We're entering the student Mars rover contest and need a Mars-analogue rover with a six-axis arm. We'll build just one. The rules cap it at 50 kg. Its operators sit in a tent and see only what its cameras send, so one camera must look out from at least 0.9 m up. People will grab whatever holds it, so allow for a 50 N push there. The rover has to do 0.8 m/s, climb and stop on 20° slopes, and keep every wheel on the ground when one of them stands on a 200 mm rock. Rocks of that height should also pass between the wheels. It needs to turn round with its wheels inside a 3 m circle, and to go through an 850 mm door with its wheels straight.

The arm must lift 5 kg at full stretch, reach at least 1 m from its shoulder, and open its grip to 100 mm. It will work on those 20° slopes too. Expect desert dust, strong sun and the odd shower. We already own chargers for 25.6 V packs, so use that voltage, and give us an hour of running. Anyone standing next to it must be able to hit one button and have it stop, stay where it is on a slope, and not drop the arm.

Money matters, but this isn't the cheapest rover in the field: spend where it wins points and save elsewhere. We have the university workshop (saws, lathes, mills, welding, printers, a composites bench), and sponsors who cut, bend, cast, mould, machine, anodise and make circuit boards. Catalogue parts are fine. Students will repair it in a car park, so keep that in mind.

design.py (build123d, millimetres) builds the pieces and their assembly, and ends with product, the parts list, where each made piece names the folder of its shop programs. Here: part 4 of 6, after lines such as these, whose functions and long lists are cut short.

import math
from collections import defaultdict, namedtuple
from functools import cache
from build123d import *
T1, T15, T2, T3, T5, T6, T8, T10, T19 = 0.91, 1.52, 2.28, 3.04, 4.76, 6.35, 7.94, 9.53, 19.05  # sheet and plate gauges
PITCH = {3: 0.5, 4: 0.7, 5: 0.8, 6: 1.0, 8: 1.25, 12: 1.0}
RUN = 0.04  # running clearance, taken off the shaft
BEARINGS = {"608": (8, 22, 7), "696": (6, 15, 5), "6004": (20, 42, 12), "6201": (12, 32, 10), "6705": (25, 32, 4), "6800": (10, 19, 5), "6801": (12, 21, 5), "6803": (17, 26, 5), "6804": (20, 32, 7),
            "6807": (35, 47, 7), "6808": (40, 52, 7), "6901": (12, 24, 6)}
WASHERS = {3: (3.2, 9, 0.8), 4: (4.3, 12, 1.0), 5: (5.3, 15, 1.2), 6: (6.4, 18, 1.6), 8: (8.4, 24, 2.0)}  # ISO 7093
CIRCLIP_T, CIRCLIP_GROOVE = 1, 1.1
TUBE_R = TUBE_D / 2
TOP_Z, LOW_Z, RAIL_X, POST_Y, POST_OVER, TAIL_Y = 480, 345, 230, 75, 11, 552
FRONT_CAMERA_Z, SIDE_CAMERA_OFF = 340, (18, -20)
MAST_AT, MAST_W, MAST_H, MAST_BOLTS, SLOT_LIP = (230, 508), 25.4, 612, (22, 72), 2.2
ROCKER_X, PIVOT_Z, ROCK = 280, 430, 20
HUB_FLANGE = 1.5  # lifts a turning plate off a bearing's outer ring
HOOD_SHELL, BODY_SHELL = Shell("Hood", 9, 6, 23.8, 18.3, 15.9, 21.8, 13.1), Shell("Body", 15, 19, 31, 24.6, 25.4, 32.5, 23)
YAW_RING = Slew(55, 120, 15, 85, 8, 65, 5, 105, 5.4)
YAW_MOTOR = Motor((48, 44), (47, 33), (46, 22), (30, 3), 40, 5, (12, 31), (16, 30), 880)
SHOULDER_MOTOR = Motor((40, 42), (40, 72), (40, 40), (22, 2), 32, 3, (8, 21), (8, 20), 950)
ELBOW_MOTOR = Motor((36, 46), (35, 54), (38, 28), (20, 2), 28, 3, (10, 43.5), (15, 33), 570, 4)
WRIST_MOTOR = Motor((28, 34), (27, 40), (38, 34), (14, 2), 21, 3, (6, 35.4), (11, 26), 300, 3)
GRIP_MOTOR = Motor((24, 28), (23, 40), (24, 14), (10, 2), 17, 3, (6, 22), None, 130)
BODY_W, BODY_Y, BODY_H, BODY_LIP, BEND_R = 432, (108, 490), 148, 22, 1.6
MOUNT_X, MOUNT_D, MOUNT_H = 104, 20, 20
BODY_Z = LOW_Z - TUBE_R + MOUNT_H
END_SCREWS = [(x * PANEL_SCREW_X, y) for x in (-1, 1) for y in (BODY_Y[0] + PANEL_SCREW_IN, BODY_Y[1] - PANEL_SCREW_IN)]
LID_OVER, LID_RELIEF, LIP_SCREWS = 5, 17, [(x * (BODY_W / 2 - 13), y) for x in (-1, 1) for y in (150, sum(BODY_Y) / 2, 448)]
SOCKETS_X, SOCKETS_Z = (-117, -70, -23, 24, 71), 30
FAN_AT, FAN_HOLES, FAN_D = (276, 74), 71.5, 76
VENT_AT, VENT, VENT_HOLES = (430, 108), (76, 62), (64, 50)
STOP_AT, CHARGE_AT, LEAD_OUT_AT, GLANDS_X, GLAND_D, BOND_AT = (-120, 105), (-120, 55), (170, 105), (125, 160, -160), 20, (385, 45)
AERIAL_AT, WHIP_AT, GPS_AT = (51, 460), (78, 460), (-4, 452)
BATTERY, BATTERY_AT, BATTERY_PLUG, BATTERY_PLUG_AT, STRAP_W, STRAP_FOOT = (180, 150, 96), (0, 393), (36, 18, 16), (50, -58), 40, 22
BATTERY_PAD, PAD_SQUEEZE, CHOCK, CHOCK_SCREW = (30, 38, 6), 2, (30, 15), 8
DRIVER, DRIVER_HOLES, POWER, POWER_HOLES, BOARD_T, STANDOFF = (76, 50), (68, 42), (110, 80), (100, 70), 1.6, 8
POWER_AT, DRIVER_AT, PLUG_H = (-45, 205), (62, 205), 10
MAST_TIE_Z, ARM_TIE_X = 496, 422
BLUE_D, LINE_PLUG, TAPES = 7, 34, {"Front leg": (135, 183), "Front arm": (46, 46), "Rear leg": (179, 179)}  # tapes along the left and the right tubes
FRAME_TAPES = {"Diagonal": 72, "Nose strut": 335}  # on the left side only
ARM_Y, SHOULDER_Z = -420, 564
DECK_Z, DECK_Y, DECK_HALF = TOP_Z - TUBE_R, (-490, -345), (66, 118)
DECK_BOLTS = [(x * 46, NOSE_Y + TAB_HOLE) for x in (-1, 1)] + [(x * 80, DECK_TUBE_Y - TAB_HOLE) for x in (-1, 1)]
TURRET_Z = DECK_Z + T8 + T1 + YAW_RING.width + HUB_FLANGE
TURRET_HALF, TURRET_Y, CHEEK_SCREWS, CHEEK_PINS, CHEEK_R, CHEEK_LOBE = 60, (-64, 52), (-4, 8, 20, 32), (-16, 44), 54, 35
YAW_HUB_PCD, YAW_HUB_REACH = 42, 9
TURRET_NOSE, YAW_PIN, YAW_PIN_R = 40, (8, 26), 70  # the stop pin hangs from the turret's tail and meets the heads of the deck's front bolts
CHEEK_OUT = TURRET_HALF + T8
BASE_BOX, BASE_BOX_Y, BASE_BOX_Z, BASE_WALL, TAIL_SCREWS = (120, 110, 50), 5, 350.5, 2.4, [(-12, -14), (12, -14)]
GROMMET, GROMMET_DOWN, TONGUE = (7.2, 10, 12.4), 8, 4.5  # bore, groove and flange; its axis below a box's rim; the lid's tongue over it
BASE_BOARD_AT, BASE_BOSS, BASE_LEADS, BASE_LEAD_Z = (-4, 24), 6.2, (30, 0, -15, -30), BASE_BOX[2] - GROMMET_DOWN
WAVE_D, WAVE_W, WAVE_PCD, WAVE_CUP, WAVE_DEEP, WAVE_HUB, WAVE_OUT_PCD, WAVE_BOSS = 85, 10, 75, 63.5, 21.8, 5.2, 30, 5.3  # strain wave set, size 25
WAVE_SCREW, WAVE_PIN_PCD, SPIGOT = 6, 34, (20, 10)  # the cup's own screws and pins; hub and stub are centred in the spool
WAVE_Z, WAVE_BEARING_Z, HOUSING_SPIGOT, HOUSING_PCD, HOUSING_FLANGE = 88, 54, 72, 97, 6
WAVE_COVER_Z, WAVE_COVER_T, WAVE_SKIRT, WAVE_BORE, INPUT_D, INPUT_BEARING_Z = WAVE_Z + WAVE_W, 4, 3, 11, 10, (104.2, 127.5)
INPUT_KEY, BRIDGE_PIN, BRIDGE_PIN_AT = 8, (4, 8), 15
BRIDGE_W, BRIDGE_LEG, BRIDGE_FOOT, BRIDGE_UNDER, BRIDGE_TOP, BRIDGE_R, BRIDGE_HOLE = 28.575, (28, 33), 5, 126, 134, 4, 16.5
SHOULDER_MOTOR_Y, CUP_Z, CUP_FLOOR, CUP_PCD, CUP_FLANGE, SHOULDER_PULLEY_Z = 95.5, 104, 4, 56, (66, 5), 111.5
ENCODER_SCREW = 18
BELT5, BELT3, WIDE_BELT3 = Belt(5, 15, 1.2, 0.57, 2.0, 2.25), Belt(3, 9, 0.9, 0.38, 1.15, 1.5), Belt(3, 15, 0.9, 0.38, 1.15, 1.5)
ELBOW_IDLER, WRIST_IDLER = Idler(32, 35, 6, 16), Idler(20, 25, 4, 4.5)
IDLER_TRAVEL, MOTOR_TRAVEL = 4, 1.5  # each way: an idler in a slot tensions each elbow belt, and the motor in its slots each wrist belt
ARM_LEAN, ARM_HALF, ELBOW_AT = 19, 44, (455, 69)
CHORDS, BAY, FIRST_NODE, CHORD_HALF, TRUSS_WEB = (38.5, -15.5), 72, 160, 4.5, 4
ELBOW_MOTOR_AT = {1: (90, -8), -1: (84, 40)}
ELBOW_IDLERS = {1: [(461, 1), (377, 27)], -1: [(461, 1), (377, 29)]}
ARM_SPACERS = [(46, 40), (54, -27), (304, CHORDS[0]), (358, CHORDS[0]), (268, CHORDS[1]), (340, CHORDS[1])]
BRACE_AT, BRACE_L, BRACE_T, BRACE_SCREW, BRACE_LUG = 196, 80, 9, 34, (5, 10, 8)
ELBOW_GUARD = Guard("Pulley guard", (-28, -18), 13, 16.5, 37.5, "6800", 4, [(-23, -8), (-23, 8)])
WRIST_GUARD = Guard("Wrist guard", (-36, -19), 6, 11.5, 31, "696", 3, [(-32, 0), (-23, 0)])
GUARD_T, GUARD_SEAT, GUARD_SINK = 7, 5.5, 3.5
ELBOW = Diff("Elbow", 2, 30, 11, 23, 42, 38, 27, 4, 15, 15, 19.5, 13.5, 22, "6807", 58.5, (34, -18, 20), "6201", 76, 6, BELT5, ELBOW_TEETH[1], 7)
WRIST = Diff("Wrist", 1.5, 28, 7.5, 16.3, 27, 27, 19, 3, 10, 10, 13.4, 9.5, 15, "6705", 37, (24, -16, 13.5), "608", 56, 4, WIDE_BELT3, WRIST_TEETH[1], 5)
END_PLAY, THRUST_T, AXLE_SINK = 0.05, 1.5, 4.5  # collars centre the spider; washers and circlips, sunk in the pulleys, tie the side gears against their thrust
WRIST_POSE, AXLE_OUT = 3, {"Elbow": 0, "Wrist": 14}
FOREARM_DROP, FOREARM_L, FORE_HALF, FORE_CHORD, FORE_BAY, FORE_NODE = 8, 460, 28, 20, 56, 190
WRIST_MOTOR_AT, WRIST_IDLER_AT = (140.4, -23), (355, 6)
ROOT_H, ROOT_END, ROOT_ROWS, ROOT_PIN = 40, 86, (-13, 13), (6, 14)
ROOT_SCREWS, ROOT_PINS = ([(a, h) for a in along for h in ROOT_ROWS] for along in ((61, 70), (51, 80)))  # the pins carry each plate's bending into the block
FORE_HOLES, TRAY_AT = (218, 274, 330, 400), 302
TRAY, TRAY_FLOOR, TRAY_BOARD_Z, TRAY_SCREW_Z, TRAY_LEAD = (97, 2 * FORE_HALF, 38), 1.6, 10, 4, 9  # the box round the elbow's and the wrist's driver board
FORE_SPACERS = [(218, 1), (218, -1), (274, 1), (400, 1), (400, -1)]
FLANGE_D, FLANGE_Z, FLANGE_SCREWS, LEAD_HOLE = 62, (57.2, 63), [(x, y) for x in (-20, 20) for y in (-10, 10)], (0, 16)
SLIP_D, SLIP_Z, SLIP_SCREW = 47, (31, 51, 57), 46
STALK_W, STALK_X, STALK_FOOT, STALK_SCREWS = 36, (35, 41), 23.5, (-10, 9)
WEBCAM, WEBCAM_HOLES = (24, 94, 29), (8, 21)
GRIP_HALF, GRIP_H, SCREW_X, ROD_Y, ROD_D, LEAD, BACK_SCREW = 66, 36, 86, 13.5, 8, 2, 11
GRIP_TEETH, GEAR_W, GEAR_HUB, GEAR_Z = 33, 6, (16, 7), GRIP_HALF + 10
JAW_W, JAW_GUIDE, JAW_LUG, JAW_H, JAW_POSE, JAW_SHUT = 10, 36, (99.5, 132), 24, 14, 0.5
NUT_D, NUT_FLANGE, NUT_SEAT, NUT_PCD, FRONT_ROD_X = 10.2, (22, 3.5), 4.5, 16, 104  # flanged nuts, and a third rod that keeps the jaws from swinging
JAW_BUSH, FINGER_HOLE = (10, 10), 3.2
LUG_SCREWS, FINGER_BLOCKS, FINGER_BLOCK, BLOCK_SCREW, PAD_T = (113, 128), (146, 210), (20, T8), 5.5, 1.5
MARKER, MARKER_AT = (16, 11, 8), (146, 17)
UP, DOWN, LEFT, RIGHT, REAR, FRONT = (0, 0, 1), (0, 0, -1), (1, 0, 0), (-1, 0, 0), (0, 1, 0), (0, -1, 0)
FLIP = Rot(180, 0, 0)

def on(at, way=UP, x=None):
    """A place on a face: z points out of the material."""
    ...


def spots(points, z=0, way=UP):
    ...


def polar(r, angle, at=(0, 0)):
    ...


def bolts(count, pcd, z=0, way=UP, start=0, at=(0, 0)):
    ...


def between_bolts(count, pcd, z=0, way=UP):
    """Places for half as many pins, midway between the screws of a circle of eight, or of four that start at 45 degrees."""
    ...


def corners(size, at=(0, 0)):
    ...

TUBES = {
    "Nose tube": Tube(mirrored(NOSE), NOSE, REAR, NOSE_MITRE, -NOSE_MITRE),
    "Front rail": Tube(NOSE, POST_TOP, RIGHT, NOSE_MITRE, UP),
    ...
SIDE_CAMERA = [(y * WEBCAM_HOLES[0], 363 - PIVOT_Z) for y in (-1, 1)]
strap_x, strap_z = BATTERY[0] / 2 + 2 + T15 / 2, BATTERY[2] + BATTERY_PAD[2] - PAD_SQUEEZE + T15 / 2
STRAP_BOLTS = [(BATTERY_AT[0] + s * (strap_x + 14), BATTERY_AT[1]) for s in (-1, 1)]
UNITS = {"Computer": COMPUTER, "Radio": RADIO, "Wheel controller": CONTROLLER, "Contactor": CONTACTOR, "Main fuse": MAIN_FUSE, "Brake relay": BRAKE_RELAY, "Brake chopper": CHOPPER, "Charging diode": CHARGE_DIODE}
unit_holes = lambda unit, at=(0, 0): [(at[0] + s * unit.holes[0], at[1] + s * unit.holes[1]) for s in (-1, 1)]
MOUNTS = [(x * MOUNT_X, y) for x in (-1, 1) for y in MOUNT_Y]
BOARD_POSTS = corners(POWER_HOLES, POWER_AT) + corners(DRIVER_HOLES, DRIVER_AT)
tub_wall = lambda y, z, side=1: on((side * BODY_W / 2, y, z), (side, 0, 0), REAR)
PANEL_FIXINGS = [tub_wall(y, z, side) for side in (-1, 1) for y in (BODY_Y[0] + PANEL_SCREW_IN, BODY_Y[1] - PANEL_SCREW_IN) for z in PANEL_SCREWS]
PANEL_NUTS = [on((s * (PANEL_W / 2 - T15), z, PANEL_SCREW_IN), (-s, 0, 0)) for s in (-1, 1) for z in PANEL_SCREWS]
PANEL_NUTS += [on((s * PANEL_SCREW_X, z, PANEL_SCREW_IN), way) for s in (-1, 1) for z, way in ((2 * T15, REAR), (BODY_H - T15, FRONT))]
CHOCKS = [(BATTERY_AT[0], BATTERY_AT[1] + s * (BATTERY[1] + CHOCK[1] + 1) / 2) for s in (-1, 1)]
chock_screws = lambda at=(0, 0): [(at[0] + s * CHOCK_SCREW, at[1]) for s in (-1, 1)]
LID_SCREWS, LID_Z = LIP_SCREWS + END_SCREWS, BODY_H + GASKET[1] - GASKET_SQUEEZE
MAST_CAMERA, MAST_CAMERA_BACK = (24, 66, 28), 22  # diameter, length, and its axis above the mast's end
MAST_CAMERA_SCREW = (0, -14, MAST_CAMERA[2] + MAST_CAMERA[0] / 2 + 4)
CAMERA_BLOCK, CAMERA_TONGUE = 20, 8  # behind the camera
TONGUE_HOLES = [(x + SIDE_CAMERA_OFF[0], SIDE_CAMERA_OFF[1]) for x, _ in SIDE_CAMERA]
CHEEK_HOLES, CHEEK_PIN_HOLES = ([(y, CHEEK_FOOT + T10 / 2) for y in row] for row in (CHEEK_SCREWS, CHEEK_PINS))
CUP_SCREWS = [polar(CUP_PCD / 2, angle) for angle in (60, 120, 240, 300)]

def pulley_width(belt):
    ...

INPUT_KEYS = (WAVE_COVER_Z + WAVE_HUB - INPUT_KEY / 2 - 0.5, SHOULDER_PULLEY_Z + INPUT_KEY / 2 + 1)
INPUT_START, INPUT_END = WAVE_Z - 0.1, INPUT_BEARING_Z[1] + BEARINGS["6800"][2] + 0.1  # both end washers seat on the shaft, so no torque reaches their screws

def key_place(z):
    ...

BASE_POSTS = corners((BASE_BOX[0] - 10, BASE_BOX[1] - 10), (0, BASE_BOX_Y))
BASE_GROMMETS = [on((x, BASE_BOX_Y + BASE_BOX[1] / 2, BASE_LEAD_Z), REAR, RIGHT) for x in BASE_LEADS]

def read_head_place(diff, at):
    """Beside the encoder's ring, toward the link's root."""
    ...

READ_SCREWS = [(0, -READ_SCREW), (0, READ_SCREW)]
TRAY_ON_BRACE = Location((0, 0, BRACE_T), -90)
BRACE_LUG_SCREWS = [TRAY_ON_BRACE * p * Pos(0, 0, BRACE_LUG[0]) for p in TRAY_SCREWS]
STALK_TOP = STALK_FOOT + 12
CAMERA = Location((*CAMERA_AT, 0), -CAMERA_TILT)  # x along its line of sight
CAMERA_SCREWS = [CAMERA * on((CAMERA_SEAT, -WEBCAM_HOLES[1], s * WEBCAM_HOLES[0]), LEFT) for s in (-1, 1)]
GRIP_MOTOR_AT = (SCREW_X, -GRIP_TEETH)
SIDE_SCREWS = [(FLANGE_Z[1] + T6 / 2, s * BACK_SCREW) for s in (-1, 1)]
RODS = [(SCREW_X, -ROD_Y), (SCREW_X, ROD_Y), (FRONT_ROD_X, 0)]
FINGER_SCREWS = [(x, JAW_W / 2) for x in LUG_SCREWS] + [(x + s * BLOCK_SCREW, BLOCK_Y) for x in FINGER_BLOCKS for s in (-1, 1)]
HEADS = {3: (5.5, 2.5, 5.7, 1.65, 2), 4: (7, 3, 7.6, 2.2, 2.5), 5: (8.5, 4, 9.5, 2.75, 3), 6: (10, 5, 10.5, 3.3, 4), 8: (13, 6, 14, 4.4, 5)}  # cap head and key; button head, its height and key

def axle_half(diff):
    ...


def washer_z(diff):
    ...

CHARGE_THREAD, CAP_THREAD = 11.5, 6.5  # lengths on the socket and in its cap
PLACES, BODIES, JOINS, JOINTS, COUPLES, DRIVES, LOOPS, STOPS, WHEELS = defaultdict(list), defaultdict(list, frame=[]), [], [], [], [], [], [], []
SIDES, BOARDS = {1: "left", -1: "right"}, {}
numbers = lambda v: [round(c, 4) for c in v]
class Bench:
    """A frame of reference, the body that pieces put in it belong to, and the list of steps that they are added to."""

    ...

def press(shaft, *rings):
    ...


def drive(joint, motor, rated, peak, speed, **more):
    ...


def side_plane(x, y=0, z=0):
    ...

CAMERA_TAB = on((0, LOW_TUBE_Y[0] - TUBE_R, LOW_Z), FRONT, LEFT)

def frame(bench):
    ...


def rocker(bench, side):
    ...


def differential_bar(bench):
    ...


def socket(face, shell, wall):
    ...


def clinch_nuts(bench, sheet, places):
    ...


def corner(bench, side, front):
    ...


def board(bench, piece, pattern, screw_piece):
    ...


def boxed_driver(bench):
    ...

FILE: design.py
def electronics(bench):
    for x, y in MOUNTS:
        bench.put("Rubber mount", Pos(x, y, BODY_Z - MOUNT_H))
    bench.drive_in("Lock nut M6", spots(MOUNTS, BODY_Z - MOUNT_H - T3, DOWN))
    box = bench.aside("electronics body", Pos(0, 0, BODY_Z))
    tub = box.put("Tub", Pos(0, BODY_Y[0], 0))
    fan, vent = box.at(tub_wall(*FAN_AT)), box.at(tub_wall(*VENT_AT))
    clinch_nuts(box, tub, spots(LIP_SCREWS, BODY_H - T15, DOWN) + spots(STRAP_BOLTS, 0, DOWN))
    clinch_nuts(vent, tub, spots(corners(VENT_HOLES), -T15, DOWN))
    for x, y in BOARD_POSTS:
        box.put("Standoff M3x8", Pos(x, y, 0), DOWN, press=tub)
    for piece, unit in UNITS.items():
        for at in unit.at:
            box.put(piece, Pos(*at, T15), (-math.copysign(0.25, at[0]) * (abs(at[0]) > 100), 0, 1), 170)
        box.drive_in("Button screw M4x8", spots([p for at in unit.at for p in unit_holes(unit, at)], 0, DOWN))
    board(box.at(Pos(*POWER_AT, STANDOFF)), "Power board", POWER_HOLES, "Cap screw M3x6")
    board(box.at(Pos(*DRIVER_AT, STANDOFF)), "Driver board", DRIVER_HOLES, "Cap screw M3x6")
    fan.put("Fan", Pos(0, 0, -T15 - 25), (0, 1, -1.2), 130)
    fan.drive_in("Button screw M4x8", spots(corners((FAN_HOLES, FAN_HOLES))))
    fan.put("Fan filter", glue=tub)
    vent.put("Vent hood")
    vent.drive_in("Button screw M4x8", spots(corners(VENT_HOLES), 3))
    bond = box.at(tub_wall(*BOND_AT))  # ties the supply's return to the body
    bond.drive_in("Button screw M4x12", [Location()])
    bond.drive_in("Lock nut M4", [on((0, 0, -T15), DOWN)], 15)
    front = box.aside("front panel")
    wall = front.at(on((0, BODY_Y[0], 0), REAR, RIGHT))
    clinch_nuts(wall, wall.put("Front panel"), PANEL_NUTS)
    for x in SOCKETS_X:
        socket(front.at(on((x, BODY_Y[0], SOCKETS_Z), FRONT, LEFT)), BODY_SHELL, T15)
    for x in GLANDS_X:
        front.put("Gland", on((x, BODY_Y[0], SOCKETS_Z), FRONT), FRONT)
        front.put("Gland nut", on((x, BODY_Y[0] + T15, SOCKETS_Z), REAR), REAR, 20)
    box.take(front, FRONT, 40)
    rear = box.aside("rear panel", on((0, BODY_Y[1], 0), FRONT, LEFT))
    clinch_nuts(rear, rear.put("Rear panel"), PANEL_NUTS)
    for piece, nut_piece, at in (("Stop button", "Stop button nut", STOP_AT), ("Gland", "Gland nut", LEAD_OUT_AT)):
        rear.put(piece, Pos(*at, 0) * FLIP, DOWN)
        rear.put(nut_piece, Pos(*at, T15))
    rear.put("Charging socket", Pos(*CHARGE_AT, T15))
    rear.put("Charging nut", Pos(*CHARGE_AT, 0) * FLIP, DOWN)
    rear.put("Charging cap", Pos(*CHARGE_AT, T15 - CHARGE_THREAD), DOWN)
    box.take(rear, REAR, 70)
    box.drive_in("Button screw M4x6", PANEL_FIXINGS + spots(END_SCREWS, 0, DOWN))
    for at, z, way in zip(CHOCKS, (T15, 2 * T15), (UP, FRONT)):  # the rear one stands on the panel's flange
        box.put("Battery chock", Pos(*at, z), way, 30)
        box.drive_in("Button screw M4x12", spots(chock_screws(at), 0, DOWN))
    box.put("Battery", Pos(*BATTERY_AT, T15), travel=160)
    strap = box.aside("battery strap", Pos(*BATTERY_AT, T15))
    band = strap.put("Battery strap", Pos(0, -STRAP_W / 2, 0))
    for s in (-1, 1):
        strap.put("Battery pad", Pos(s * (BATTERY[0] - BATTERY_PAD[0] - 8) / 2, 0, strap_z - T15 / 2), DOWN, glue=band)
    box.take(strap, UP, 160)
    box.drive_in("Button screw M4x6", spots(STRAP_BOLTS, 2 * T15))
    box.put("Lid gasket", Pos(0, 0, BODY_H), travel=20, glue=tub)
    bench.take(box, UP, 220)
    bench.drive_in("Button screw M6x8", spots(MOUNTS, BODY_Z + T15))
    lid = bench.aside("lid", Pos(0, 0, BODY_Z + LID_Z))
    lid.put("Lid")
    for piece, at in (("Aerial", AERIAL_AT), ("Whip aerial", WHIP_AT), ("GPS aerial", GPS_AT)):
        lid.put(piece, Pos(*at, T15))
        lid.put("Panel nut", Pos(*at, 0) * FLIP, DOWN)
    bench.take(lid, UP, 60)
    bench.drive_in("Button screw M4x8", spots(LID_SCREWS, BODY_Z + LID_Z + T15))


def cameras(bench):
    mast = bench.at(Pos(*MAST_AT, LOW_Z + TUBE_R))
    pole = mast.aside("mast")
    pole.put("Mast")
    for z in MAST_BOLTS[::-1]:
        pole.put("Slot nut", on((0, MAST_W / 2 - SLOT_LIP, z), REAR, LEFT), DOWN, 100)
    mast.take(pole, LEFT, 60)
    for z in MAST_BOLTS:
        mast.end_screw(6, 16, on((0, MAST_W / 2 + T8, z), REAR))
    head = mast.at(Pos(0, 0, MAST_H))
    head.put("Mast head", travel=70)
    head.drive_in("Cap screw M5x16", [Pos(0, 0, 6)])
    head.put("Mast camera", on((0, MAST_CAMERA_BACK, MAST_CAMERA[2]), FRONT, UP), FRONT, 80)
    head.drive_in("Button screw M3x8", [on(MAST_CAMERA_SCREW)])
    side = bench.aside("side camera", SIDE_CAMERA_PLACE)
    side.put("Camera block")
    side.put("Webcam", on((SIDE_CAMERA_OFF[0], SIDE_CAMERA_OFF[1] - WEBCAM_HOLES[1], CAMERA_BLOCK + WEBCAM[0] / 2), FRONT, UP))
    side.drive_in("Cap screw M3x16", spots(TONGUE_HOLES, CAMERA_BLOCK - CAMERA_TONGUE, DOWN))
    bench.take(side, LEFT, 40)
    bench.at(SIDE_CAMERA_PLACE).drive_in("Tapping screw 2.9x13", spots([(x, 0) for x, _ in SIDE_CAMERA], -T5, DOWN))
    tab = bench.at(CAMERA_TAB * Pos(0, FRONT_CAMERA_Z - LOW_Z, 0))
    tab.put("Webcam", on((0, 0, T3 + WEBCAM[0] / 2), REAR, UP))
    tab.drive_in("Cap screw M3x10", spots([(s * WEBCAM_HOLES[0], -WEBCAM_HOLES[1]) for s in (-1, 1)], 0, DOWN))


SIDE_CAMERA_PLACE = side_plane(RAIL_X + T5 / 2, 0, PIVOT_Z + SIDE_CAMERA[0][1])
SHOULDER = side_plane(0, ARM_Y, SHOULDER_Z)
UPPER = SHOULDER * Rot(0, 0, 90 - ARM_LEAN)
FORE = on((UPPER * Pos(*ELBOW_AT)).position, RIGHT, (0, *polar(1, 180 + FOREARM_DROP)))
HAND = FORE * Location((FOREARM_L, 0, 0), WRIST_POSE)
ROLL = on((0, 0, 0), LEFT, UP)  # z along a link, x along its pitch axis, y down
facing = lambda side: Location() if side > 0 else FLIP


def gear_motor(bench, piece, motor, face, body, thickness, travel, head="Cap"):
    """A gear motor whose face lies at that z of the bench, screwed on through a wall."""
    names = bench.unit({piece: None, f"{piece} shaft": body}, Pos(0, 0, face), DOWN, travel)
    bench.drive_in(f"{head} screw M{motor.thread}x{16 if thickness > 7 else 12}", bolts(4, motor.pcd, face + thickness, start=45))
    return names


def motor_pulley(bench, piece, belt, z, bore, thread, length):
    name = bench.put(piece, Pos(0, 0, z))
    bench.set_screw(thread, length, (bore / 2, 0, z + pulley_width(belt) / 2), LEFT)
    return name


def read_head(bench, diff, at, half, thickness):
    """The bench's z points outward through the truss plate."""
    head = bench.at(read_head_place(diff, at))
    head.put("Read head", Pos(0, 0, half + thickness))
    head.drive_in(f"Button screw M3x{10 if diff is ELBOW else 8}", spots(READ_SCREWS, half, DOWN))


def side_gear(bench, diff, word, truss):
    """Mitre gear, hub and pulley, pinned and screwed together through the bearing in a truss plate; the bench's z points outward."""
    name = f"{diff.name.lower()} {word} gear"
    ring = bench.bearing(diff.bearing, diff.back, truss, name, DOWN)
    stack = bench.at(Rot(0, 0, 180 / diff.teeth), name)
    hub = stack.put(f"{diff.name} hub")
    press(hub, ring)
    stack.put(f"{diff.name} encoder ring", glue=hub)
    pulley = stack.put(f"{diff.name} pulley", Pos(0, 0, diff.pulley_z))
    gear = mitre_gear(stack, diff, *((40, 30) if diff is ELBOW else (25, 20)), hub, pulley)
    stack.put(f"{diff.name} thrust bush", way=DOWN, press=gear)
    return name, gear, pulley


def mitre_gear(bench, diff, screw_length, pin_length, *driven):
    gear = bench.put(f"{diff.name} mitre gear", way=DOWN)
    bench.pins(diff.thread, pin_length, between_bolts(4, diff.pcd, diff.back - diff.pin_grip, DOWN), gear, *driven)
    bench.drive_in(f"Cap screw M{diff.thread}x{screw_length}", bolts(4, diff.pcd, diff.front + diff.thread + 0.3, DOWN, 45))
    return gear


def roll_stub(bench, diff, carrier, screw_length, pin_length, turn=0):
    """The roll gear and the tip bearing on the link's root, and the spider through them."""
    gear, spider_body = mitre_gear(bench, diff, screw_length, pin_length, carrier), f"{diff.name.lower()} spider"
    bench.put(f"{diff.name} bush", Pos(0, 0, diff.front + 0.4), DOWN, press=gear)
    ring = bench.bearing(diff.tip_bearing, diff.tip_z, carrier, spider_body)
    press(bench.put(f"{diff.name} spider", Rot(0, 0, turn), DOWN, 110, spider_body), ring)
    bench.end_screw(diff.tip_thread, 12, Pos(0, 0, diff.tip_z + BEARINGS[diff.tip_bearing][2]), spider_body)
    return gear


def pitch_axle(bench, diff, top):
    spider_bench = bench.at(body=f"{diff.name.lower()} spider")
    axle = spider_bench.put(f"{diff.name} axle", travel=2 * axle_half(diff) + 10)
    for side in SIDES:
        end = spider_bench.at(facing(side) * Pos(0, 0, washer_z(diff)))
        end.put(f"{diff.name} thrust washer", travel=30)
        end.put(f"Circlip {diff.axle}", Pos(0, 0, THRUST_T + CIRCLIP_GROOVE - CIRCLIP_T), travel=30, snap=axle)
    spider_bench.set_screw(diff.thread + 2, 6, (0, top * (diff.axle - RUN / 2) / 2, 0), (0, top, 0))


def belt_drive(bench, diff, word, at, face):
    """Motor and small pulley of one side of a differential; the bench's z points outward."""
    link, body = bench.body, f"{diff.name.lower()} {word} motor"
    motor, half, set_screw = (ELBOW_MOTOR, ARM_HALF, (4, 6)) if diff is ELBOW else (WRIST_MOTOR, FORE_HALF, (3, 4))
    shaft = bench.at(Pos(*at))
    names = gear_motor(shaft.at(Rot(0, 0, 180)), f"{diff.name} motor", motor, half, body, face - half, 190, "Cap" if diff is ELBOW else "Hex")  # a spanner reaches these under the pulley
    small = motor_pulley(shaft.at(body=body), f"{diff.name} motor pulley", diff.belt, diff.pulley_z, motor.shaft[0], *set_screw)
    shaft.joint(body, link)
    return names, body, small


def idler(bench, kind, body, at, face, slack=None):
    """One that tensions a belt goes in after it, at the slack end of its slot."""
    names = [bench.copy(f"{kind} stud", Pos(*at, face)), bench.copy(f"{kind} roller", Pos(*at, face), body)]
    if slack:
        bench.steps.append({"put": names, "path": [numbers(Vector(bench.way(way)) * travel) for way, travel in ((slack, IDLER_TRAVEL), (UP, 60))]})
    else:
        bench.step(names, UP, 60)
    if kind.startswith("Elbow"):
        thread, seat = ELBOW_IDLER.thread, ARM_HALF
        if slack:  # a large washer spreads the nut's grip beside the slot
            bench.drive_in(f"Washer M{thread}", spots([at], seat, DOWN), 15)
            seat -= WASHERS[thread][2]
        bench.drive_in(f"Lock nut M{thread}", spots([at], seat, DOWN), 15)
    bench.joint(body, bench.body, at=(*at, 0))
    return body, names[1]


def guard(bench, g, motor, thickness, motor_body):
    """The bench stands on the plate's outer face, on the motor's axis."""
    bench.bearing(g.bearing, g.height - GUARD_SEAT, bench.put(g.piece), motor_body)  # slides on the motor's shaft
    bench.drive_in(f"Cap screw M{g.thread}x40", spots(g.screws, g.height - GUARD_SINK))
    if g is WRIST_GUARD:
        bench.drive_in(f"Lock nut M{g.thread}", spots(g.screws, -thickness, DOWN), 15)
    bench.end_screw(motor.end_thread, 8, Pos(0, 0, motor.shaft[1] - thickness), motor_body, "Button")


def couple_side(bench, diff, side_gear_parts, roll_gear, belt, drive_parts, rollers, roll, driven):
    (gear_body, gear, pulley), (_, motor_body, small) = side_gear_parts, drive_parts
    bench.joint(gear_body, f"{diff.name.lower()} spider")
    COUPLES.append({"follows": gear_body, "drive": roll, "ratio": -1, "between": [gear, roll_gear]})
    COUPLES.append({"follows": motor_body, "drive": gear_body if driven == roll else driven, "between": [small, pulley], "belt": belt})
    for k, (body, roller) in enumerate(rollers):
        COUPLES.append({"follows": body, "drive": motor_body, "between": [roller, small], "belt": belt, **({"crossed": True} if k else {})})


def finger_side(bench, piece, z, way, on_top):
    """One of a finger's two plates; the upper one carries the marker."""
    side = bench.aside(f"{bench.name} top") if on_top else bench
    side.put(piece, Pos(0, 0, z), way)
    if on_top:
        face = side.at(on((*MARKER_AT, z + T3 * (way == UP)), way, LEFT))
        face.put("Finger marker")
        face.drive_in("Tapping screw 2.9x9.5", [on((0, 0, -T3), DOWN)])
        bench.take(side, way, 60)


def hand():
    grip = Bench(HAND, "hand", name="hand")
    roll = grip.at(ROLL)
    flange = roll.put("Roll flange")
    roll.unit({"Slip ring stator": "wrist spider", "Slip ring rotor": None}, way=DOWN)
    roll.set_screw(3, 6, ((25 - RUN) / 2, 0, sum(SLIP_Z[1:]) / 2), LEFT)
    gear = roll_stub(roll, WRIST, flange, 16, 10)
    roll.put("Gripper back", Pos(0, 0, FLANGE_Z[1]))
    roll.drive_in("Button screw M4x12", spots(FLANGE_SCREWS, FLANGE_Z[1] + T6))

    def side_plate(piece, side):
        outer = side * (GRIP_HALF + T6)
        cheek = grip.put(piece, Pos(0, 0, min(outer, side * GRIP_HALF)), (0, 0, side))
        grip.put("Screw bush", Pos(SCREW_X, 0, 0) * facing(side) * Pos(0, 0, GRIP_HALF), (0, 0, side), press=cheek)
        grip.drive_in("Cap screw M3x12", spots(SIDE_SCREWS, outer, (0, 0, side)))

    slide = grip.aside("jaws")
    spindle = slide.put("Lead screw", Pos(SCREW_X, 0, 0), body="lead screw")
    for side, word in ((-1, "left"), (1, "right")):
        name = f"{word} jaw"
        jaw = slide.aside(name, facing(side) * Pos(0, 0, JAW_POSE), name)
        carriage = jaw.put("Jaw carriage")
        for rod, z, way in ((RODS[1], JAW_W - JAW_BUSH[1], UP), (RODS[1], JAW_W - JAW_GUIDE, DOWN), (RODS[2], JAW_W - JAW_BUSH[1], UP)):
            jaw.put("Jaw bush", Pos(*rod, z), way, 20, press=carriage)
        nut_copy = jaw.put("Lead nut", Pos(SCREW_X, 0, 0))
        jaw.drive_in("Button screw M3x8", bolts(2, NUT_PCD, NUT_SEAT + NUT_FLANGE[1], at=(SCREW_X, 0)))
        flat = jaw.at(on((0, JAW_H / 2, 0), FRONT, LEFT))
        finger_side(flat, "Tapped finger plate", JAW_H, UP, side < 0)
        for x in FINGER_BLOCKS:
            tip = jaw.put("Finger block", Pos(x, 0, PAD_T - JAW_SHUT), DOWN)
        finger_side(flat, "Finger plate", -T3, DOWN, side > 0)
        flat.drive_in("Button screw M3x30", spots(FINGER_SCREWS, -T3, DOWN))
        jaw.put("Finger pad", Pos(FINGER_BLOCKS[1], 0, -JAW_SHUT), DOWN, glue=tip)
        slide.take(jaw, (0, 0, side), 130)  # each nut is run on from its own end of the screw
        jaw.joint(name, "hand", at=(SCREW_X, ROD_Y, 0), kind="slide", name="grip" if side < 0 else name, range=[JAW_SHUT - JAW_POSE, GRIP_HALF - JAW_W - JAW_POSE])
        COUPLES.append({"follows": "lead screw", "drive": "grip", "ratio": 360 / LEAD, "between": [spindle, nut_copy], "unit": True} if side < 0
                       else {"follows": name, "drive": "lead screw", "ratio": LEAD / 360, "between": [nut_copy, spindle], "unit": True})
    for x, y in RODS:
        slide.put("Guide rod", Pos(x, y, 0), travel=2 * GRIP_HALF)
    side_plate("Motor side", -1)
    grip.take(slide, UP, 40)
    grip.drive_in("Countersunk screw M4x16", spots(RODS, -GRIP_HALF - T6, DOWN))
    side_plate("Idle side", 1)
    grip.drive_in("Countersunk screw M4x16", spots(RODS, GRIP_HALF + T6))
    gears = []
    for at, body in (((SCREW_X, 0), "lead screw"), (GRIP_MOTOR_AT, "grip motor")):
        shaft = grip.at(on((*at, 0), DOWN, FRONT))
        if body == "grip motor":
            drive("grip", gear_motor(shaft, "Grip motor", GRIP_MOTOR, GRIP_HALF, body, T6, 40), 150, 220, 7, brake=True)  # it has no brake: the screw locks itself
        gears.append(shaft.put("Grip gear", Pos(0, 0, GEAR_Z), body=body))
        shaft.at(body=body).set_screw(3, 5, (2.5, 0, GEAR_Z + GEAR_W + GEAR_HUB[1] / 2), LEFT)
        shaft.joint(body, "hand")
    COUPLES.append({"follows": "grip motor", "drive": "lead screw", "ratio": -1, "between": gears[::-1]})
    return grip, gear


def forearm():
    arm = Bench(FORE, "forearm", name="forearm")
    root = arm.put("Root block", ROLL)
    roll_gear = roll_stub(arm.at(ROLL), ELBOW, root, 25, 16, 180)
    words, gears, face = {1: "right", -1: "left"}, {}, FORE_HALF + T5
    for side, word in words.items():
        out, truss = arm.at(facing(side)), arm.aside(f"{word} forearm side", facing(side))
        cheek = truss.put("Forearm plate", Pos(0, 0, FORE_HALF))
        read_head(truss, WRIST, (FOREARM_L, 0), FORE_HALF, T5)
        gears[side] = side_gear(Bench(HAND * facing(side), arm.body, truss.steps), WRIST, word, cheek)
        out.take(truss, UP, 60)
        out.pins(*ROOT_PIN, spots(ROOT_PINS, face), cheek, root)
        out.drive_in("Button screw M4x12", spots(ROOT_SCREWS, face))
        if side > 0:
            for x, s in FORE_SPACERS:
                arm.put("Forearm spacer", Pos(x, s * FORE_CHORD, -FORE_HALF), DOWN)
            tray = arm.aside("wrist driver", on((TRAY_AT, -FORE_CHORD - TRAY_SCREW_Z, 0), REAR, LEFT))
            boxed_driver(tray)
            arm.take(tray, DOWN, 70)
        out.drive_in("Button screw M3x12", spots([(x, side * s * FORE_CHORD) for x, s in FORE_SPACERS], face))
        out.drive_in("Tapping screw 2.9x13", spots([(x, -side * FORE_CHORD) for x in FORE_HOLES[1:3]], face))
    grip, hand_gear = hand()
    wrist = Bench(HAND, arm.body, arm.steps)
    wrist.take(grip, LEFT, 70)
    pitch_axle(wrist, WRIST, -1)
    wrist.joint("wrist spider", "forearm", name="wrist pitch", range=[-90 - WRIST_POSE, 90 - WRIST_POSE])
    wrist.joint("hand", "wrist spider", LEFT, name="wrist roll")
    for (side, word), (joint, other) in zip(words.items(), (("wrist pitch", "wrist roll"), ("wrist roll", "wrist pitch"))):
        out = arm.at(facing(side))
        parts = belt_drive(out, WRIST, word, WRIST_MOTOR_AT, face)
        rollers = [idler(out, "Wrist idler", f"wrist {word} idler 1", WRIST_IDLER_AT, face)]
        belt = out.belt("Wrist belt", Pos(0, 0, WRIST.pulley_z + pulley_width(WRIST.belt) / 2))  # round the large pulley first, then onto the small one's open end
        out.put("Pulley flange", Pos(*WRIST_MOTOR_AT), body=parts[1])
        guard(out.at(Location((*WRIST_MOTOR_AT, face), 180)), WRIST_GUARD, WRIST_MOTOR, T5, parts[1])
        couple_side(wrist.at(facing(side)), WRIST, gears[side], hand_gear, belt, parts, rollers, "wrist roll", joint)
        drive(joint, parts[0], 18, 26, 60, brake=True, **{"with": other})  # both motors share each of the two axes, and the rating is theirs together
    camera = wrist.at(body="wrist spider")
    camera.put("Camera stalk", way=REAR)
    camera.drive_in("Cap screw M3x30", [on((x, STALK_TOP, 0), REAR) for x in STALK_SCREWS])
    camera.drive_in("Cap screw M3x16", [on((SLIP_SCREW, STALK_TOP, 0), REAR)])
    camera.at(CAMERA).put("Webcam", on((0, 0, 0), REAR, LEFT), REAR)
    camera.drive_in("Cap screw M3x16", CAMERA_SCREWS)
    return arm, roll_gear


def upper_arm():
    arm, face, gears = Bench(UPPER, "upper arm", name="upper arm"), ARM_HALF + T6, {}
    elbow = lambda bench, side: Bench(FORE * facing(-side), bench.body, bench.steps)
    arm.put("Shoulder spool")
    for side, word in SIDES.items():
        truss, out = arm.aside(f"{word} upper arm side"), (0, 0, side)
        cheek = truss.put(f"{word.title()} upper plate", Pos(0, 0, min(side * face, side * ARM_HALF)))
        read_head(truss.at(facing(side)), ELBOW, (ELBOW_AT[0], side * ELBOW_AT[1]), ARM_HALF, T6)
        gears[side] = side_gear(elbow(truss, side), ELBOW, word, cheek)
        arm.take(truss, out, 60)
        if side > 0:
            for x, y in ARM_SPACERS:
                arm.put("Upper spacer", Pos(x, y, -ARM_HALF), DOWN)
            brace = arm.aside("elbow driver", on((BRACE_AT, CHORDS[0] + BRACE_T / 2, 0), FRONT, UP))
            brace.put("Cross brace")
            boxed_driver(brace.at(TRAY_ON_BRACE))
            brace.drive_in("Tapping screw 2.9x13", BRACE_LUG_SCREWS)
            arm.take(brace, DOWN, 100)
        arm.drive_in("Button screw M4x16", spots(ARM_SPACERS, side * face, out))
        arm.drive_in("Tapping screw 2.9x16", spots([(BRACE_AT + s * BRACE_SCREW, CHORDS[0]) for s in (-1, 1)], side * face, out))
    arm.put("Shoulder stub", FLIP * Rot(0, 0, 45), DOWN)
    arm.pins(4, 16, between_bolts(8, WAVE_OUT_PCD, -face - 3, DOWN), "Shoulder stub-1", "Right upper plate-1", "Shoulder spool-1")
    arm.drive_in("Cap screw M4x25", bolts(8, WAVE_OUT_PCD, -face - 3, DOWN))
    fore, roll_gear = forearm()
    joint = Bench(FORE, steps=arm.steps)
    joint.take(fore, LEFT, 90)
    pitch_axle(joint, ELBOW, 1)
    joint.joint("elbow spider", "upper arm", name="elbow", range=[-35, 130])
    joint.joint("forearm", "elbow spider", LEFT, name="forearm roll", range=[-120, 120])
    for (side, word), (driven, other) in zip(SIDES.items(), (("elbow", "forearm roll"), ("forearm roll", "elbow"))):
        out, local = arm.at(facing(side)), lambda p: (p[0], side * p[1])
        parts, (fixed, sliding) = belt_drive(out, ELBOW, word, local(ELBOW_MOTOR_AT[side]), face), map(local, ELBOW_IDLERS[side])
        rollers = [idler(out, "Elbow toothed idler", f"elbow {word} idler 1", fixed, face)]
        belt = arm.belt(f"{word.title()} elbow belt", Pos(0, 0, side * (ELBOW.pulley_z + pulley_width(BELT5) / 2)))
        rollers.append(idler(out, "Elbow idler", f"elbow {word} idler 2", sliding, face, (0, side, 0)))
        guard(out.at(Pos(*local(ELBOW_MOTOR_AT[side]), face)), ELBOW_GUARD, ELBOW_MOTOR, T6, parts[1])
        couple_side(elbow(arm, side), ELBOW, gears[side], roll_gear, belt, parts, rollers, "forearm roll", driven)
        drive(driven, parts[0], 65, 95, 17, brake=True, **{"with": other})  # both motors share each of the two axes, and the rating is theirs together
    return arm


def arm_base(bench):
    axis = bench.at(Pos(0, ARM_Y, 0))
    base = axis.aside("arm base")
    base.put("Deck", Pos(0, 0, DECK_Z))
    motor = gear_motor(base, "Yaw motor", YAW_MOTOR, DECK_Z, "turret", T8, 60)
    base.put("Yaw shim", Pos(0, 0, DECK_Z + T8))
    ring = base.at(Pos(0, 0, DECK_Z + T8 + T1))
    ring.unit({"Yaw ring outer": None, "Yaw ring inner": "turret"})
    base.put("Yaw hub", Pos(0, 0, TURRET_Z - HUB_FLANGE), body="turret")  # it centres the loose ring on the motor's shaft; only then is the ring screwed down
    ring.drive_in("Cap screw M5x16", bolts(YAW_RING.count, YAW_RING.outer_pcd, YAW_RING.width - YAW_RING.sink))
    bench.take(base, UP, 160)
    heads = bench.drive_in("Cap screw M6x20", spots(DECK_BOLTS, DECK_Z + T8))
    bench.drive_in("Lock nut M6", spots(DECK_BOLTS, DECK_Z - T3, DOWN), 20)
    box = axis.aside("base driver", Pos(0, 0, BASE_BOX_Z))
    box.put("Base box")
    board(box.at(Location((*BASE_BOARD_AT, BASE_WALL + BASE_BOSS), 180)), "Driver board", DRIVER_HOLES, "Tapping screw 2.9x9.5")
    axis.take(box, DOWN, 60)
    box = axis.at(Pos(0, 0, BASE_BOX_Z))
    box.drive_in("Button screw M3x30", spots(TAIL_SCREWS, 0, DOWN))
    box.step([box.copy("Grommet", place) for place in BASE_GROMMETS], UP, 20)
    box.steps.append({"put": [box.copy("Base lid", Pos(0, 0, BASE_BOX[2]))], "path": [[0, 0, TONGUE + 1], [0, 70, 0]]})
    box.put("Base front lid", Pos(0, 0, BASE_BOX[2]), FRONT)
    box.drive_in("Tapping screw 2.9x9.5", spots(BASE_POSTS, BASE_BOX[2] + BASE_WALL), 20)
    turret = axis.at(Pos(0, 0, TURRET_Z), "turret")
    table = turret.put("Turret plate")
    turret.drive_in("Cap screw M5x20", bolts(YAW_RING.count, YAW_RING.inner_pcd, T10))
    turret.drive_in("Cap screw M4x16", bolts(8, YAW_HUB_PCD, T10, start=22.5))
    pin, = turret.dowels(*YAW_PIN, spots([(0, YAW_PIN_R)], T10), table)
    head, reach = Vector(DECK_BOLTS[1]) - (0, ARM_Y), (YAW_PIN[0] + HEADS[6][0]) / 2
    swing = round(head.get_angle(Vector(REAR)) - math.degrees(math.acos((head.length**2 + YAW_PIN_R**2 - reach**2) / (2 * head.length * YAW_PIN_R))), 1)
    turret.joint("turret", "frame", name="base yaw", range=[-swing, swing])
    STOPS.extend({"joint": "base yaw", "at": at, "between": [pin, bolt]} for at, bolt in zip((swing, -swing), heads))
    drive("base yaw", motor, 25, 40, 20, brake=True)

def shoulder(bench):
    near, turning = bench.at(SHOULDER, "turret"), bench.at(UPPER, "upper arm")
    near.dowels(5, 20, spots(CHEEK_PIN_HOLES, CHEEK_OUT), near.put("Left cheek", Pos(0, 0, TURRET_HALF)), "Turret plate-1")
    near.drive_in("Button screw M5x20", spots(CHEEK_HOLES, CHEEK_OUT))
    housing = near.put("Wave housing")
    near.drive_in("Cap screw M4x12", bolts(6, HOUSING_PCD, CHEEK_OUT + HOUSING_FLANGE))
    ring = near.bearing("6808", WAVE_BEARING_Z, housing, "upper arm", DOWN)
    press(turning.put("Output hub", way=DOWN), ring)
    turning.take(upper_arm(), DOWN, 60)
    flex, boss_z = turning.put("Flexspline", Pos(0, 0, WAVE_Z)), WAVE_Z - WAVE_DEEP + WAVE_BOSS
    turning.pins(3, 35, between_bolts(8, WAVE_PIN_PCD, boss_z - 0.1), flex, "Output hub-1", "Left upper plate-1", "Shoulder spool-1")
    turning.drive_in(f"Cap screw M{WAVE_SCREW}x40", bolts(8, WAVE_OUT_PCD, boss_z), 70)
    far = near.aside("right cheek")
    press("Shoulder stub-1", far.bearing("6803", -TURRET_HALF - 5, far.put("Right cheek", Pos(0, 0, -CHEEK_OUT)), "upper arm"))
    near.take(far, DOWN, 60)
    near.dowels(5, 20, spots(CHEEK_PIN_HOLES, -CHEEK_OUT, DOWN), "Right cheek-1", "Turret plate-1")
    near.drive_in("Button screw M5x20", spots(CHEEK_HOLES, -CHEEK_OUT, DOWN))
    near.put("Shoulder encoder", Pos(0, 0, -CHEEK_OUT) * Rot(0, 180, 0), DOWN)
    near.drive_in("Cap screw M3x10", bolts(2, 2 * ENCODER_SCREW, -CHEEK_OUT - 3, DOWN))
    near.put("Circular spline", Pos(0, 0, WAVE_Z))
    plug = near.aside("wave generator", body="shoulder input")
    shaft = plug.put("Input shaft")
    plug.put("Key", key_place(INPUT_KEYS[0]), RIGHT, 15)
    wave = plug.put("Wave generator", Pos(0, 0, WAVE_Z), DOWN)
    plug.end_screw(5, 8, on((0, 0, INPUT_START), DOWN), kind="Button")
    plug.set_screw(4, 6, (WAVE_BORE / 2, 0, WAVE_COVER_Z + WAVE_HUB / 2), LEFT)
    near.take(plug, UP, 40)
    cover = near.aside("wave cover")
    press(shaft, cover.bearing("6801", INPUT_BEARING_Z[0], cover.put("Wave cover"), "shoulder input", DOWN))
    cover.dowels(*BRIDGE_PIN, bolts(2, WAVE_PCD, WAVE_COVER_Z + BRIDGE_PIN[1] + 0.2, start=90 + BRIDGE_PIN_AT), "Wave cover-1")
    near.take(cover, UP, 50)
    seats = bolts(12, WAVE_PCD, WAVE_COVER_Z + WAVE_COVER_T)
    near.drive_in("Cap screw M4x25", [p for k, p in enumerate(seats) if k % 6 != 3])
    near.put("Key", key_place(INPUT_KEYS[1]), RIGHT, 15, "shoulder input")
    large = motor_pulley(near.at(body="shoulder input"), "Input pulley", BELT3, SHOULDER_PULLEY_Z, WAVE_BORE, 4, 8)
    rear = near.at(Pos(SHOULDER_MOTOR_Y, 0, 0))
    cup = rear.aside("shoulder motor")
    cup.put("Motor cup")
    motor = gear_motor(cup.at(Rot(0, 0, 180)), "Shoulder motor", SHOULDER_MOTOR, CUP_Z, "shoulder motor", CUP_FLOOR, 70)
    small = motor_pulley(cup.at(body="shoulder motor"), "Shoulder motor pulley", BELT3, SHOULDER_PULLEY_Z, 8, 3, 4)
    rear.take(cup, UP, 190)
    belt = near.belt("Shoulder belt", Pos(0, 0, SHOULDER_PULLEY_Z + pulley_width(BELT3) / 2))
    rear.drive_in("Cap screw M3x12", spots(CUP_SCREWS, CHEEK_OUT + CUP_FLANGE[1]))
    bridge = near.aside("input bridge", Rot(0, 0, 90))
    bridge.bearing("6800", INPUT_BEARING_Z[1], bridge.put("Input bridge"), "shoulder input")  # slides off the shaft for a change of belt
    near.take(bridge, UP, 50)
    near.drive_in("Cap screw M4x30", [p * Pos(0, 0, BRIDGE_FOOT) for p in seats[3::6]])
    near.end_screw(5, 8, Pos(0, 0, INPUT_END), "shoulder input", "Button")
    lean = ARM_LEAN - math.degrees(math.atan2(ELBOW_AT[1], ELBOW_AT[0]))
    near.joint("upper arm", "turret", name="shoulder", range=[-15, round(90 + lean)])
    near.joint("shoulder input", "turret")
    rear.joint("shoulder motor", "turret")
    COUPLES.append({"follows": "shoulder input", "drive": "shoulder", "ratio": -100, "between": [wave, flex], "unit": True})
    COUPLES.append({"follows": "shoulder motor", "drive": "shoulder input", "between": [small, large], "belt": belt})
    drive("shoulder", motor, 105, 157, 13, brake=True)  # the reducer's name gives its torque at 2000 rpm; at 220 rpm it bears 108 N m on average, and the motor gives 160


LINE_PLUGS = [Location((127, 88, 0), -32), Location((59, 43, -36), -90)]  # the bus's supply, and its CAN pair
SLEEVE_AT = on((425, 47, -24), (-10, -31, 0), UP)
ARM_TIE_AT = on((ARM_TIE_X, CHORDS[1] + (TRUSS_WEB - CHORD_HALF) / 2, ARM_HALF + T6 / 2), LEFT, UP)


def dressing(bench):
    for tube, places in TAPES.items():
        for k, (side, z) in enumerate(zip(SIDES, places)):
            leg = Bench(PLACES[tube][k] * Pos(0, 0, z), f"{SIDES[side]} rocker", bench.steps)
            JOINS.append([leg.belt("Cable tape", Rot(0, 0, 180 * (leg.way(REAR)[0] * side > 0))), f"{tube}-{k + 1}", "glue"])
    for tube, z in FRAME_TAPES.items():
        JOINS.append([bench.belt("Frame tape", PLACES[tube][1] * Pos(0, 0, z)), f"{tube}-2", "glue"])
    fore = Bench(FORE, "forearm", bench.steps)
    for place in LINE_PLUGS:
        fore.put("Cable plug", place, REAR)
    fore.belt("Lead sleeve", SLEEVE_AT)
    JOINS.append([Bench(UPPER, "upper arm", bench.steps).belt("Arm tie", ARM_TIE_AT), "Left upper plate-1", "tie"])
    JOINS.append([bench.belt("Mast tie", Pos(*MAST_AT, MAST_TIE_Z)), "Mast-1", "tie"])


def build():
    bench = Bench()
    frame(bench)
    cameras(bench)
    for side in SIDES:
        rocker(bench, side)
    differential_bar(bench)
    for side in SIDES:
        for front in (True, False):
            corner(bench, side, front)
    electronics(bench)
    arm_base(bench)
    shoulder(bench)
    dressing(bench)
    return bench.steps


# ======== list of pieces ========
STEEL, ALU, SHEET, STAINLESS = "structural steel S355", "aluminium 6061-T6", "aluminium 5052-H32", "stainless steel 303"
PAINT, BARE, HARD, RED, DUSTY, BLACK, PALE = "#5f6865 paint", "aluminium", "#8b8a83 anodised aluminium", "#c0302a anodised aluminium", "#77716a paint", "black plastic", "#b5b7b6 plastic"
MADE = {
    (STEEL, PAINT): [*TUBES, "Front arm", "Tab", "Camera tab", "Spine plate", "Pivot plate", "Mast plate", "Bar post", "Pivot shaft", "Rocker plate", "Rocker strip"],
    (STAINLESS, "stainless steel"): ["Ball spacer", "Input shaft"],
    ("aluminium 7075-T6", BARE): ["Stop pin", "Yaw hub", "Wheel hub", "Shoulder spool", "Shoulder stub", "Output hub", "Grip gear"],
    ("alloy steel 42CrMo4", "blackened steel"): ["Elbow spider", "Wrist spider", "Steering hub"],
    ("stainless steel 304", "dark grey stainless steel"): ["Steering shim", "Yaw shim"],
    (ALU, BARE): ["Pivot housing", "Pivot spacer", "Drop block", "Drop cover", "Bar hub", "Bar spacer", "Link", "Upright", "Motor cover", "Motor sleeve", "Wheel spacer", "Top plate", "Front mount", "Rear mount",
                  "Rear spacer", "Leg clamp", "Deck", "Turret plate", "Left cheek", "Right cheek", "Input bridge", "Pulley guard", "Elbow hub", "Wrist hub", "Roll flange", "Gripper back", "Motor side", "Idle side",
                  "Finger plate", "Tapped finger plate", "Finger block", "Wrist guard", "Bearing retainer", "Battery chock", "Rear arm", "Pulley flange"],
    (ALU, DUSTY): ["Outer rim", "Inner rim", "Grouser"],
    ("aluminium 7075-T6", HARD): ["Forearm plate"],  # the forearm is an open section, and its roll bends the two plates against each other
    (ALU, HARD): ["Left upper plate", "Right upper plate", "Root block", "Jaw carriage", "Wave housing", "Wave cover", "Motor cup"],
    (ALU, RED): ["Bar plate", "Spoke disc", "Upper spacer", "Forearm spacer"],
    ("aluminium 6063-T6", "#262a28 anodised aluminium"): ["Mast"],
    (SHEET, BARE): ["Tub", "Front panel", "Rear panel", "Lid", "Battery strap"],
    ("ASA", BLACK): ["Steering hood", "Camera stalk", "Camera block", "Board tray", "Board lid"],
    ("ASA", PALE): ["Base box", "Base lid", "Base front lid", "Cross brace", "Vent hood"],
    ("ASA", "#55585a plastic"): ["Mast head"],
    ("ASA", "#d8353a plastic"): ["Finger marker"],
    ("rubber NR", "black rubber"): ["Finger pad"],
    ("FR4", BLACK): ["Power board", "Driver board"],
    ("alloy steel 42CrMo4", PAINT): ["Front leg", "Rear leg"],  # chromium-molybdenum tube, for the bending at their first holes
    ("phosphor bronze", "bronze"): ["Elbow thrust bush", "Wrist thrust bush"],
}
STANDARD = {"Cap screw": "ISO4762", "Button screw": "ISO7380", "Countersunk screw": "ISO10642", "Set screw": "ISO4026", "Tapping screw": "TAPPING", "Lock nut": "ISO10511", "Clinch nut": "CLINCH", "Standoff": "STANDOFF",
            "Hex screw": "ISO4017", "Dowel": "ISO2338"}


def threads(places, d, depth, male=False, pitch=None):
    return [{"male": male, "d": d, "pitch": pitch or PITCH[d], "from": numbers(p.position), "to": numbers((p * Pos(0, 0, -depth)).position)} for p in places]


def bought(name, material, finish, grams, tapped=(), **more):
    return {"bought": name, "material": material, "finish": finish, "grams": grams, **({"threads": tapped} if tapped else {}), **more}
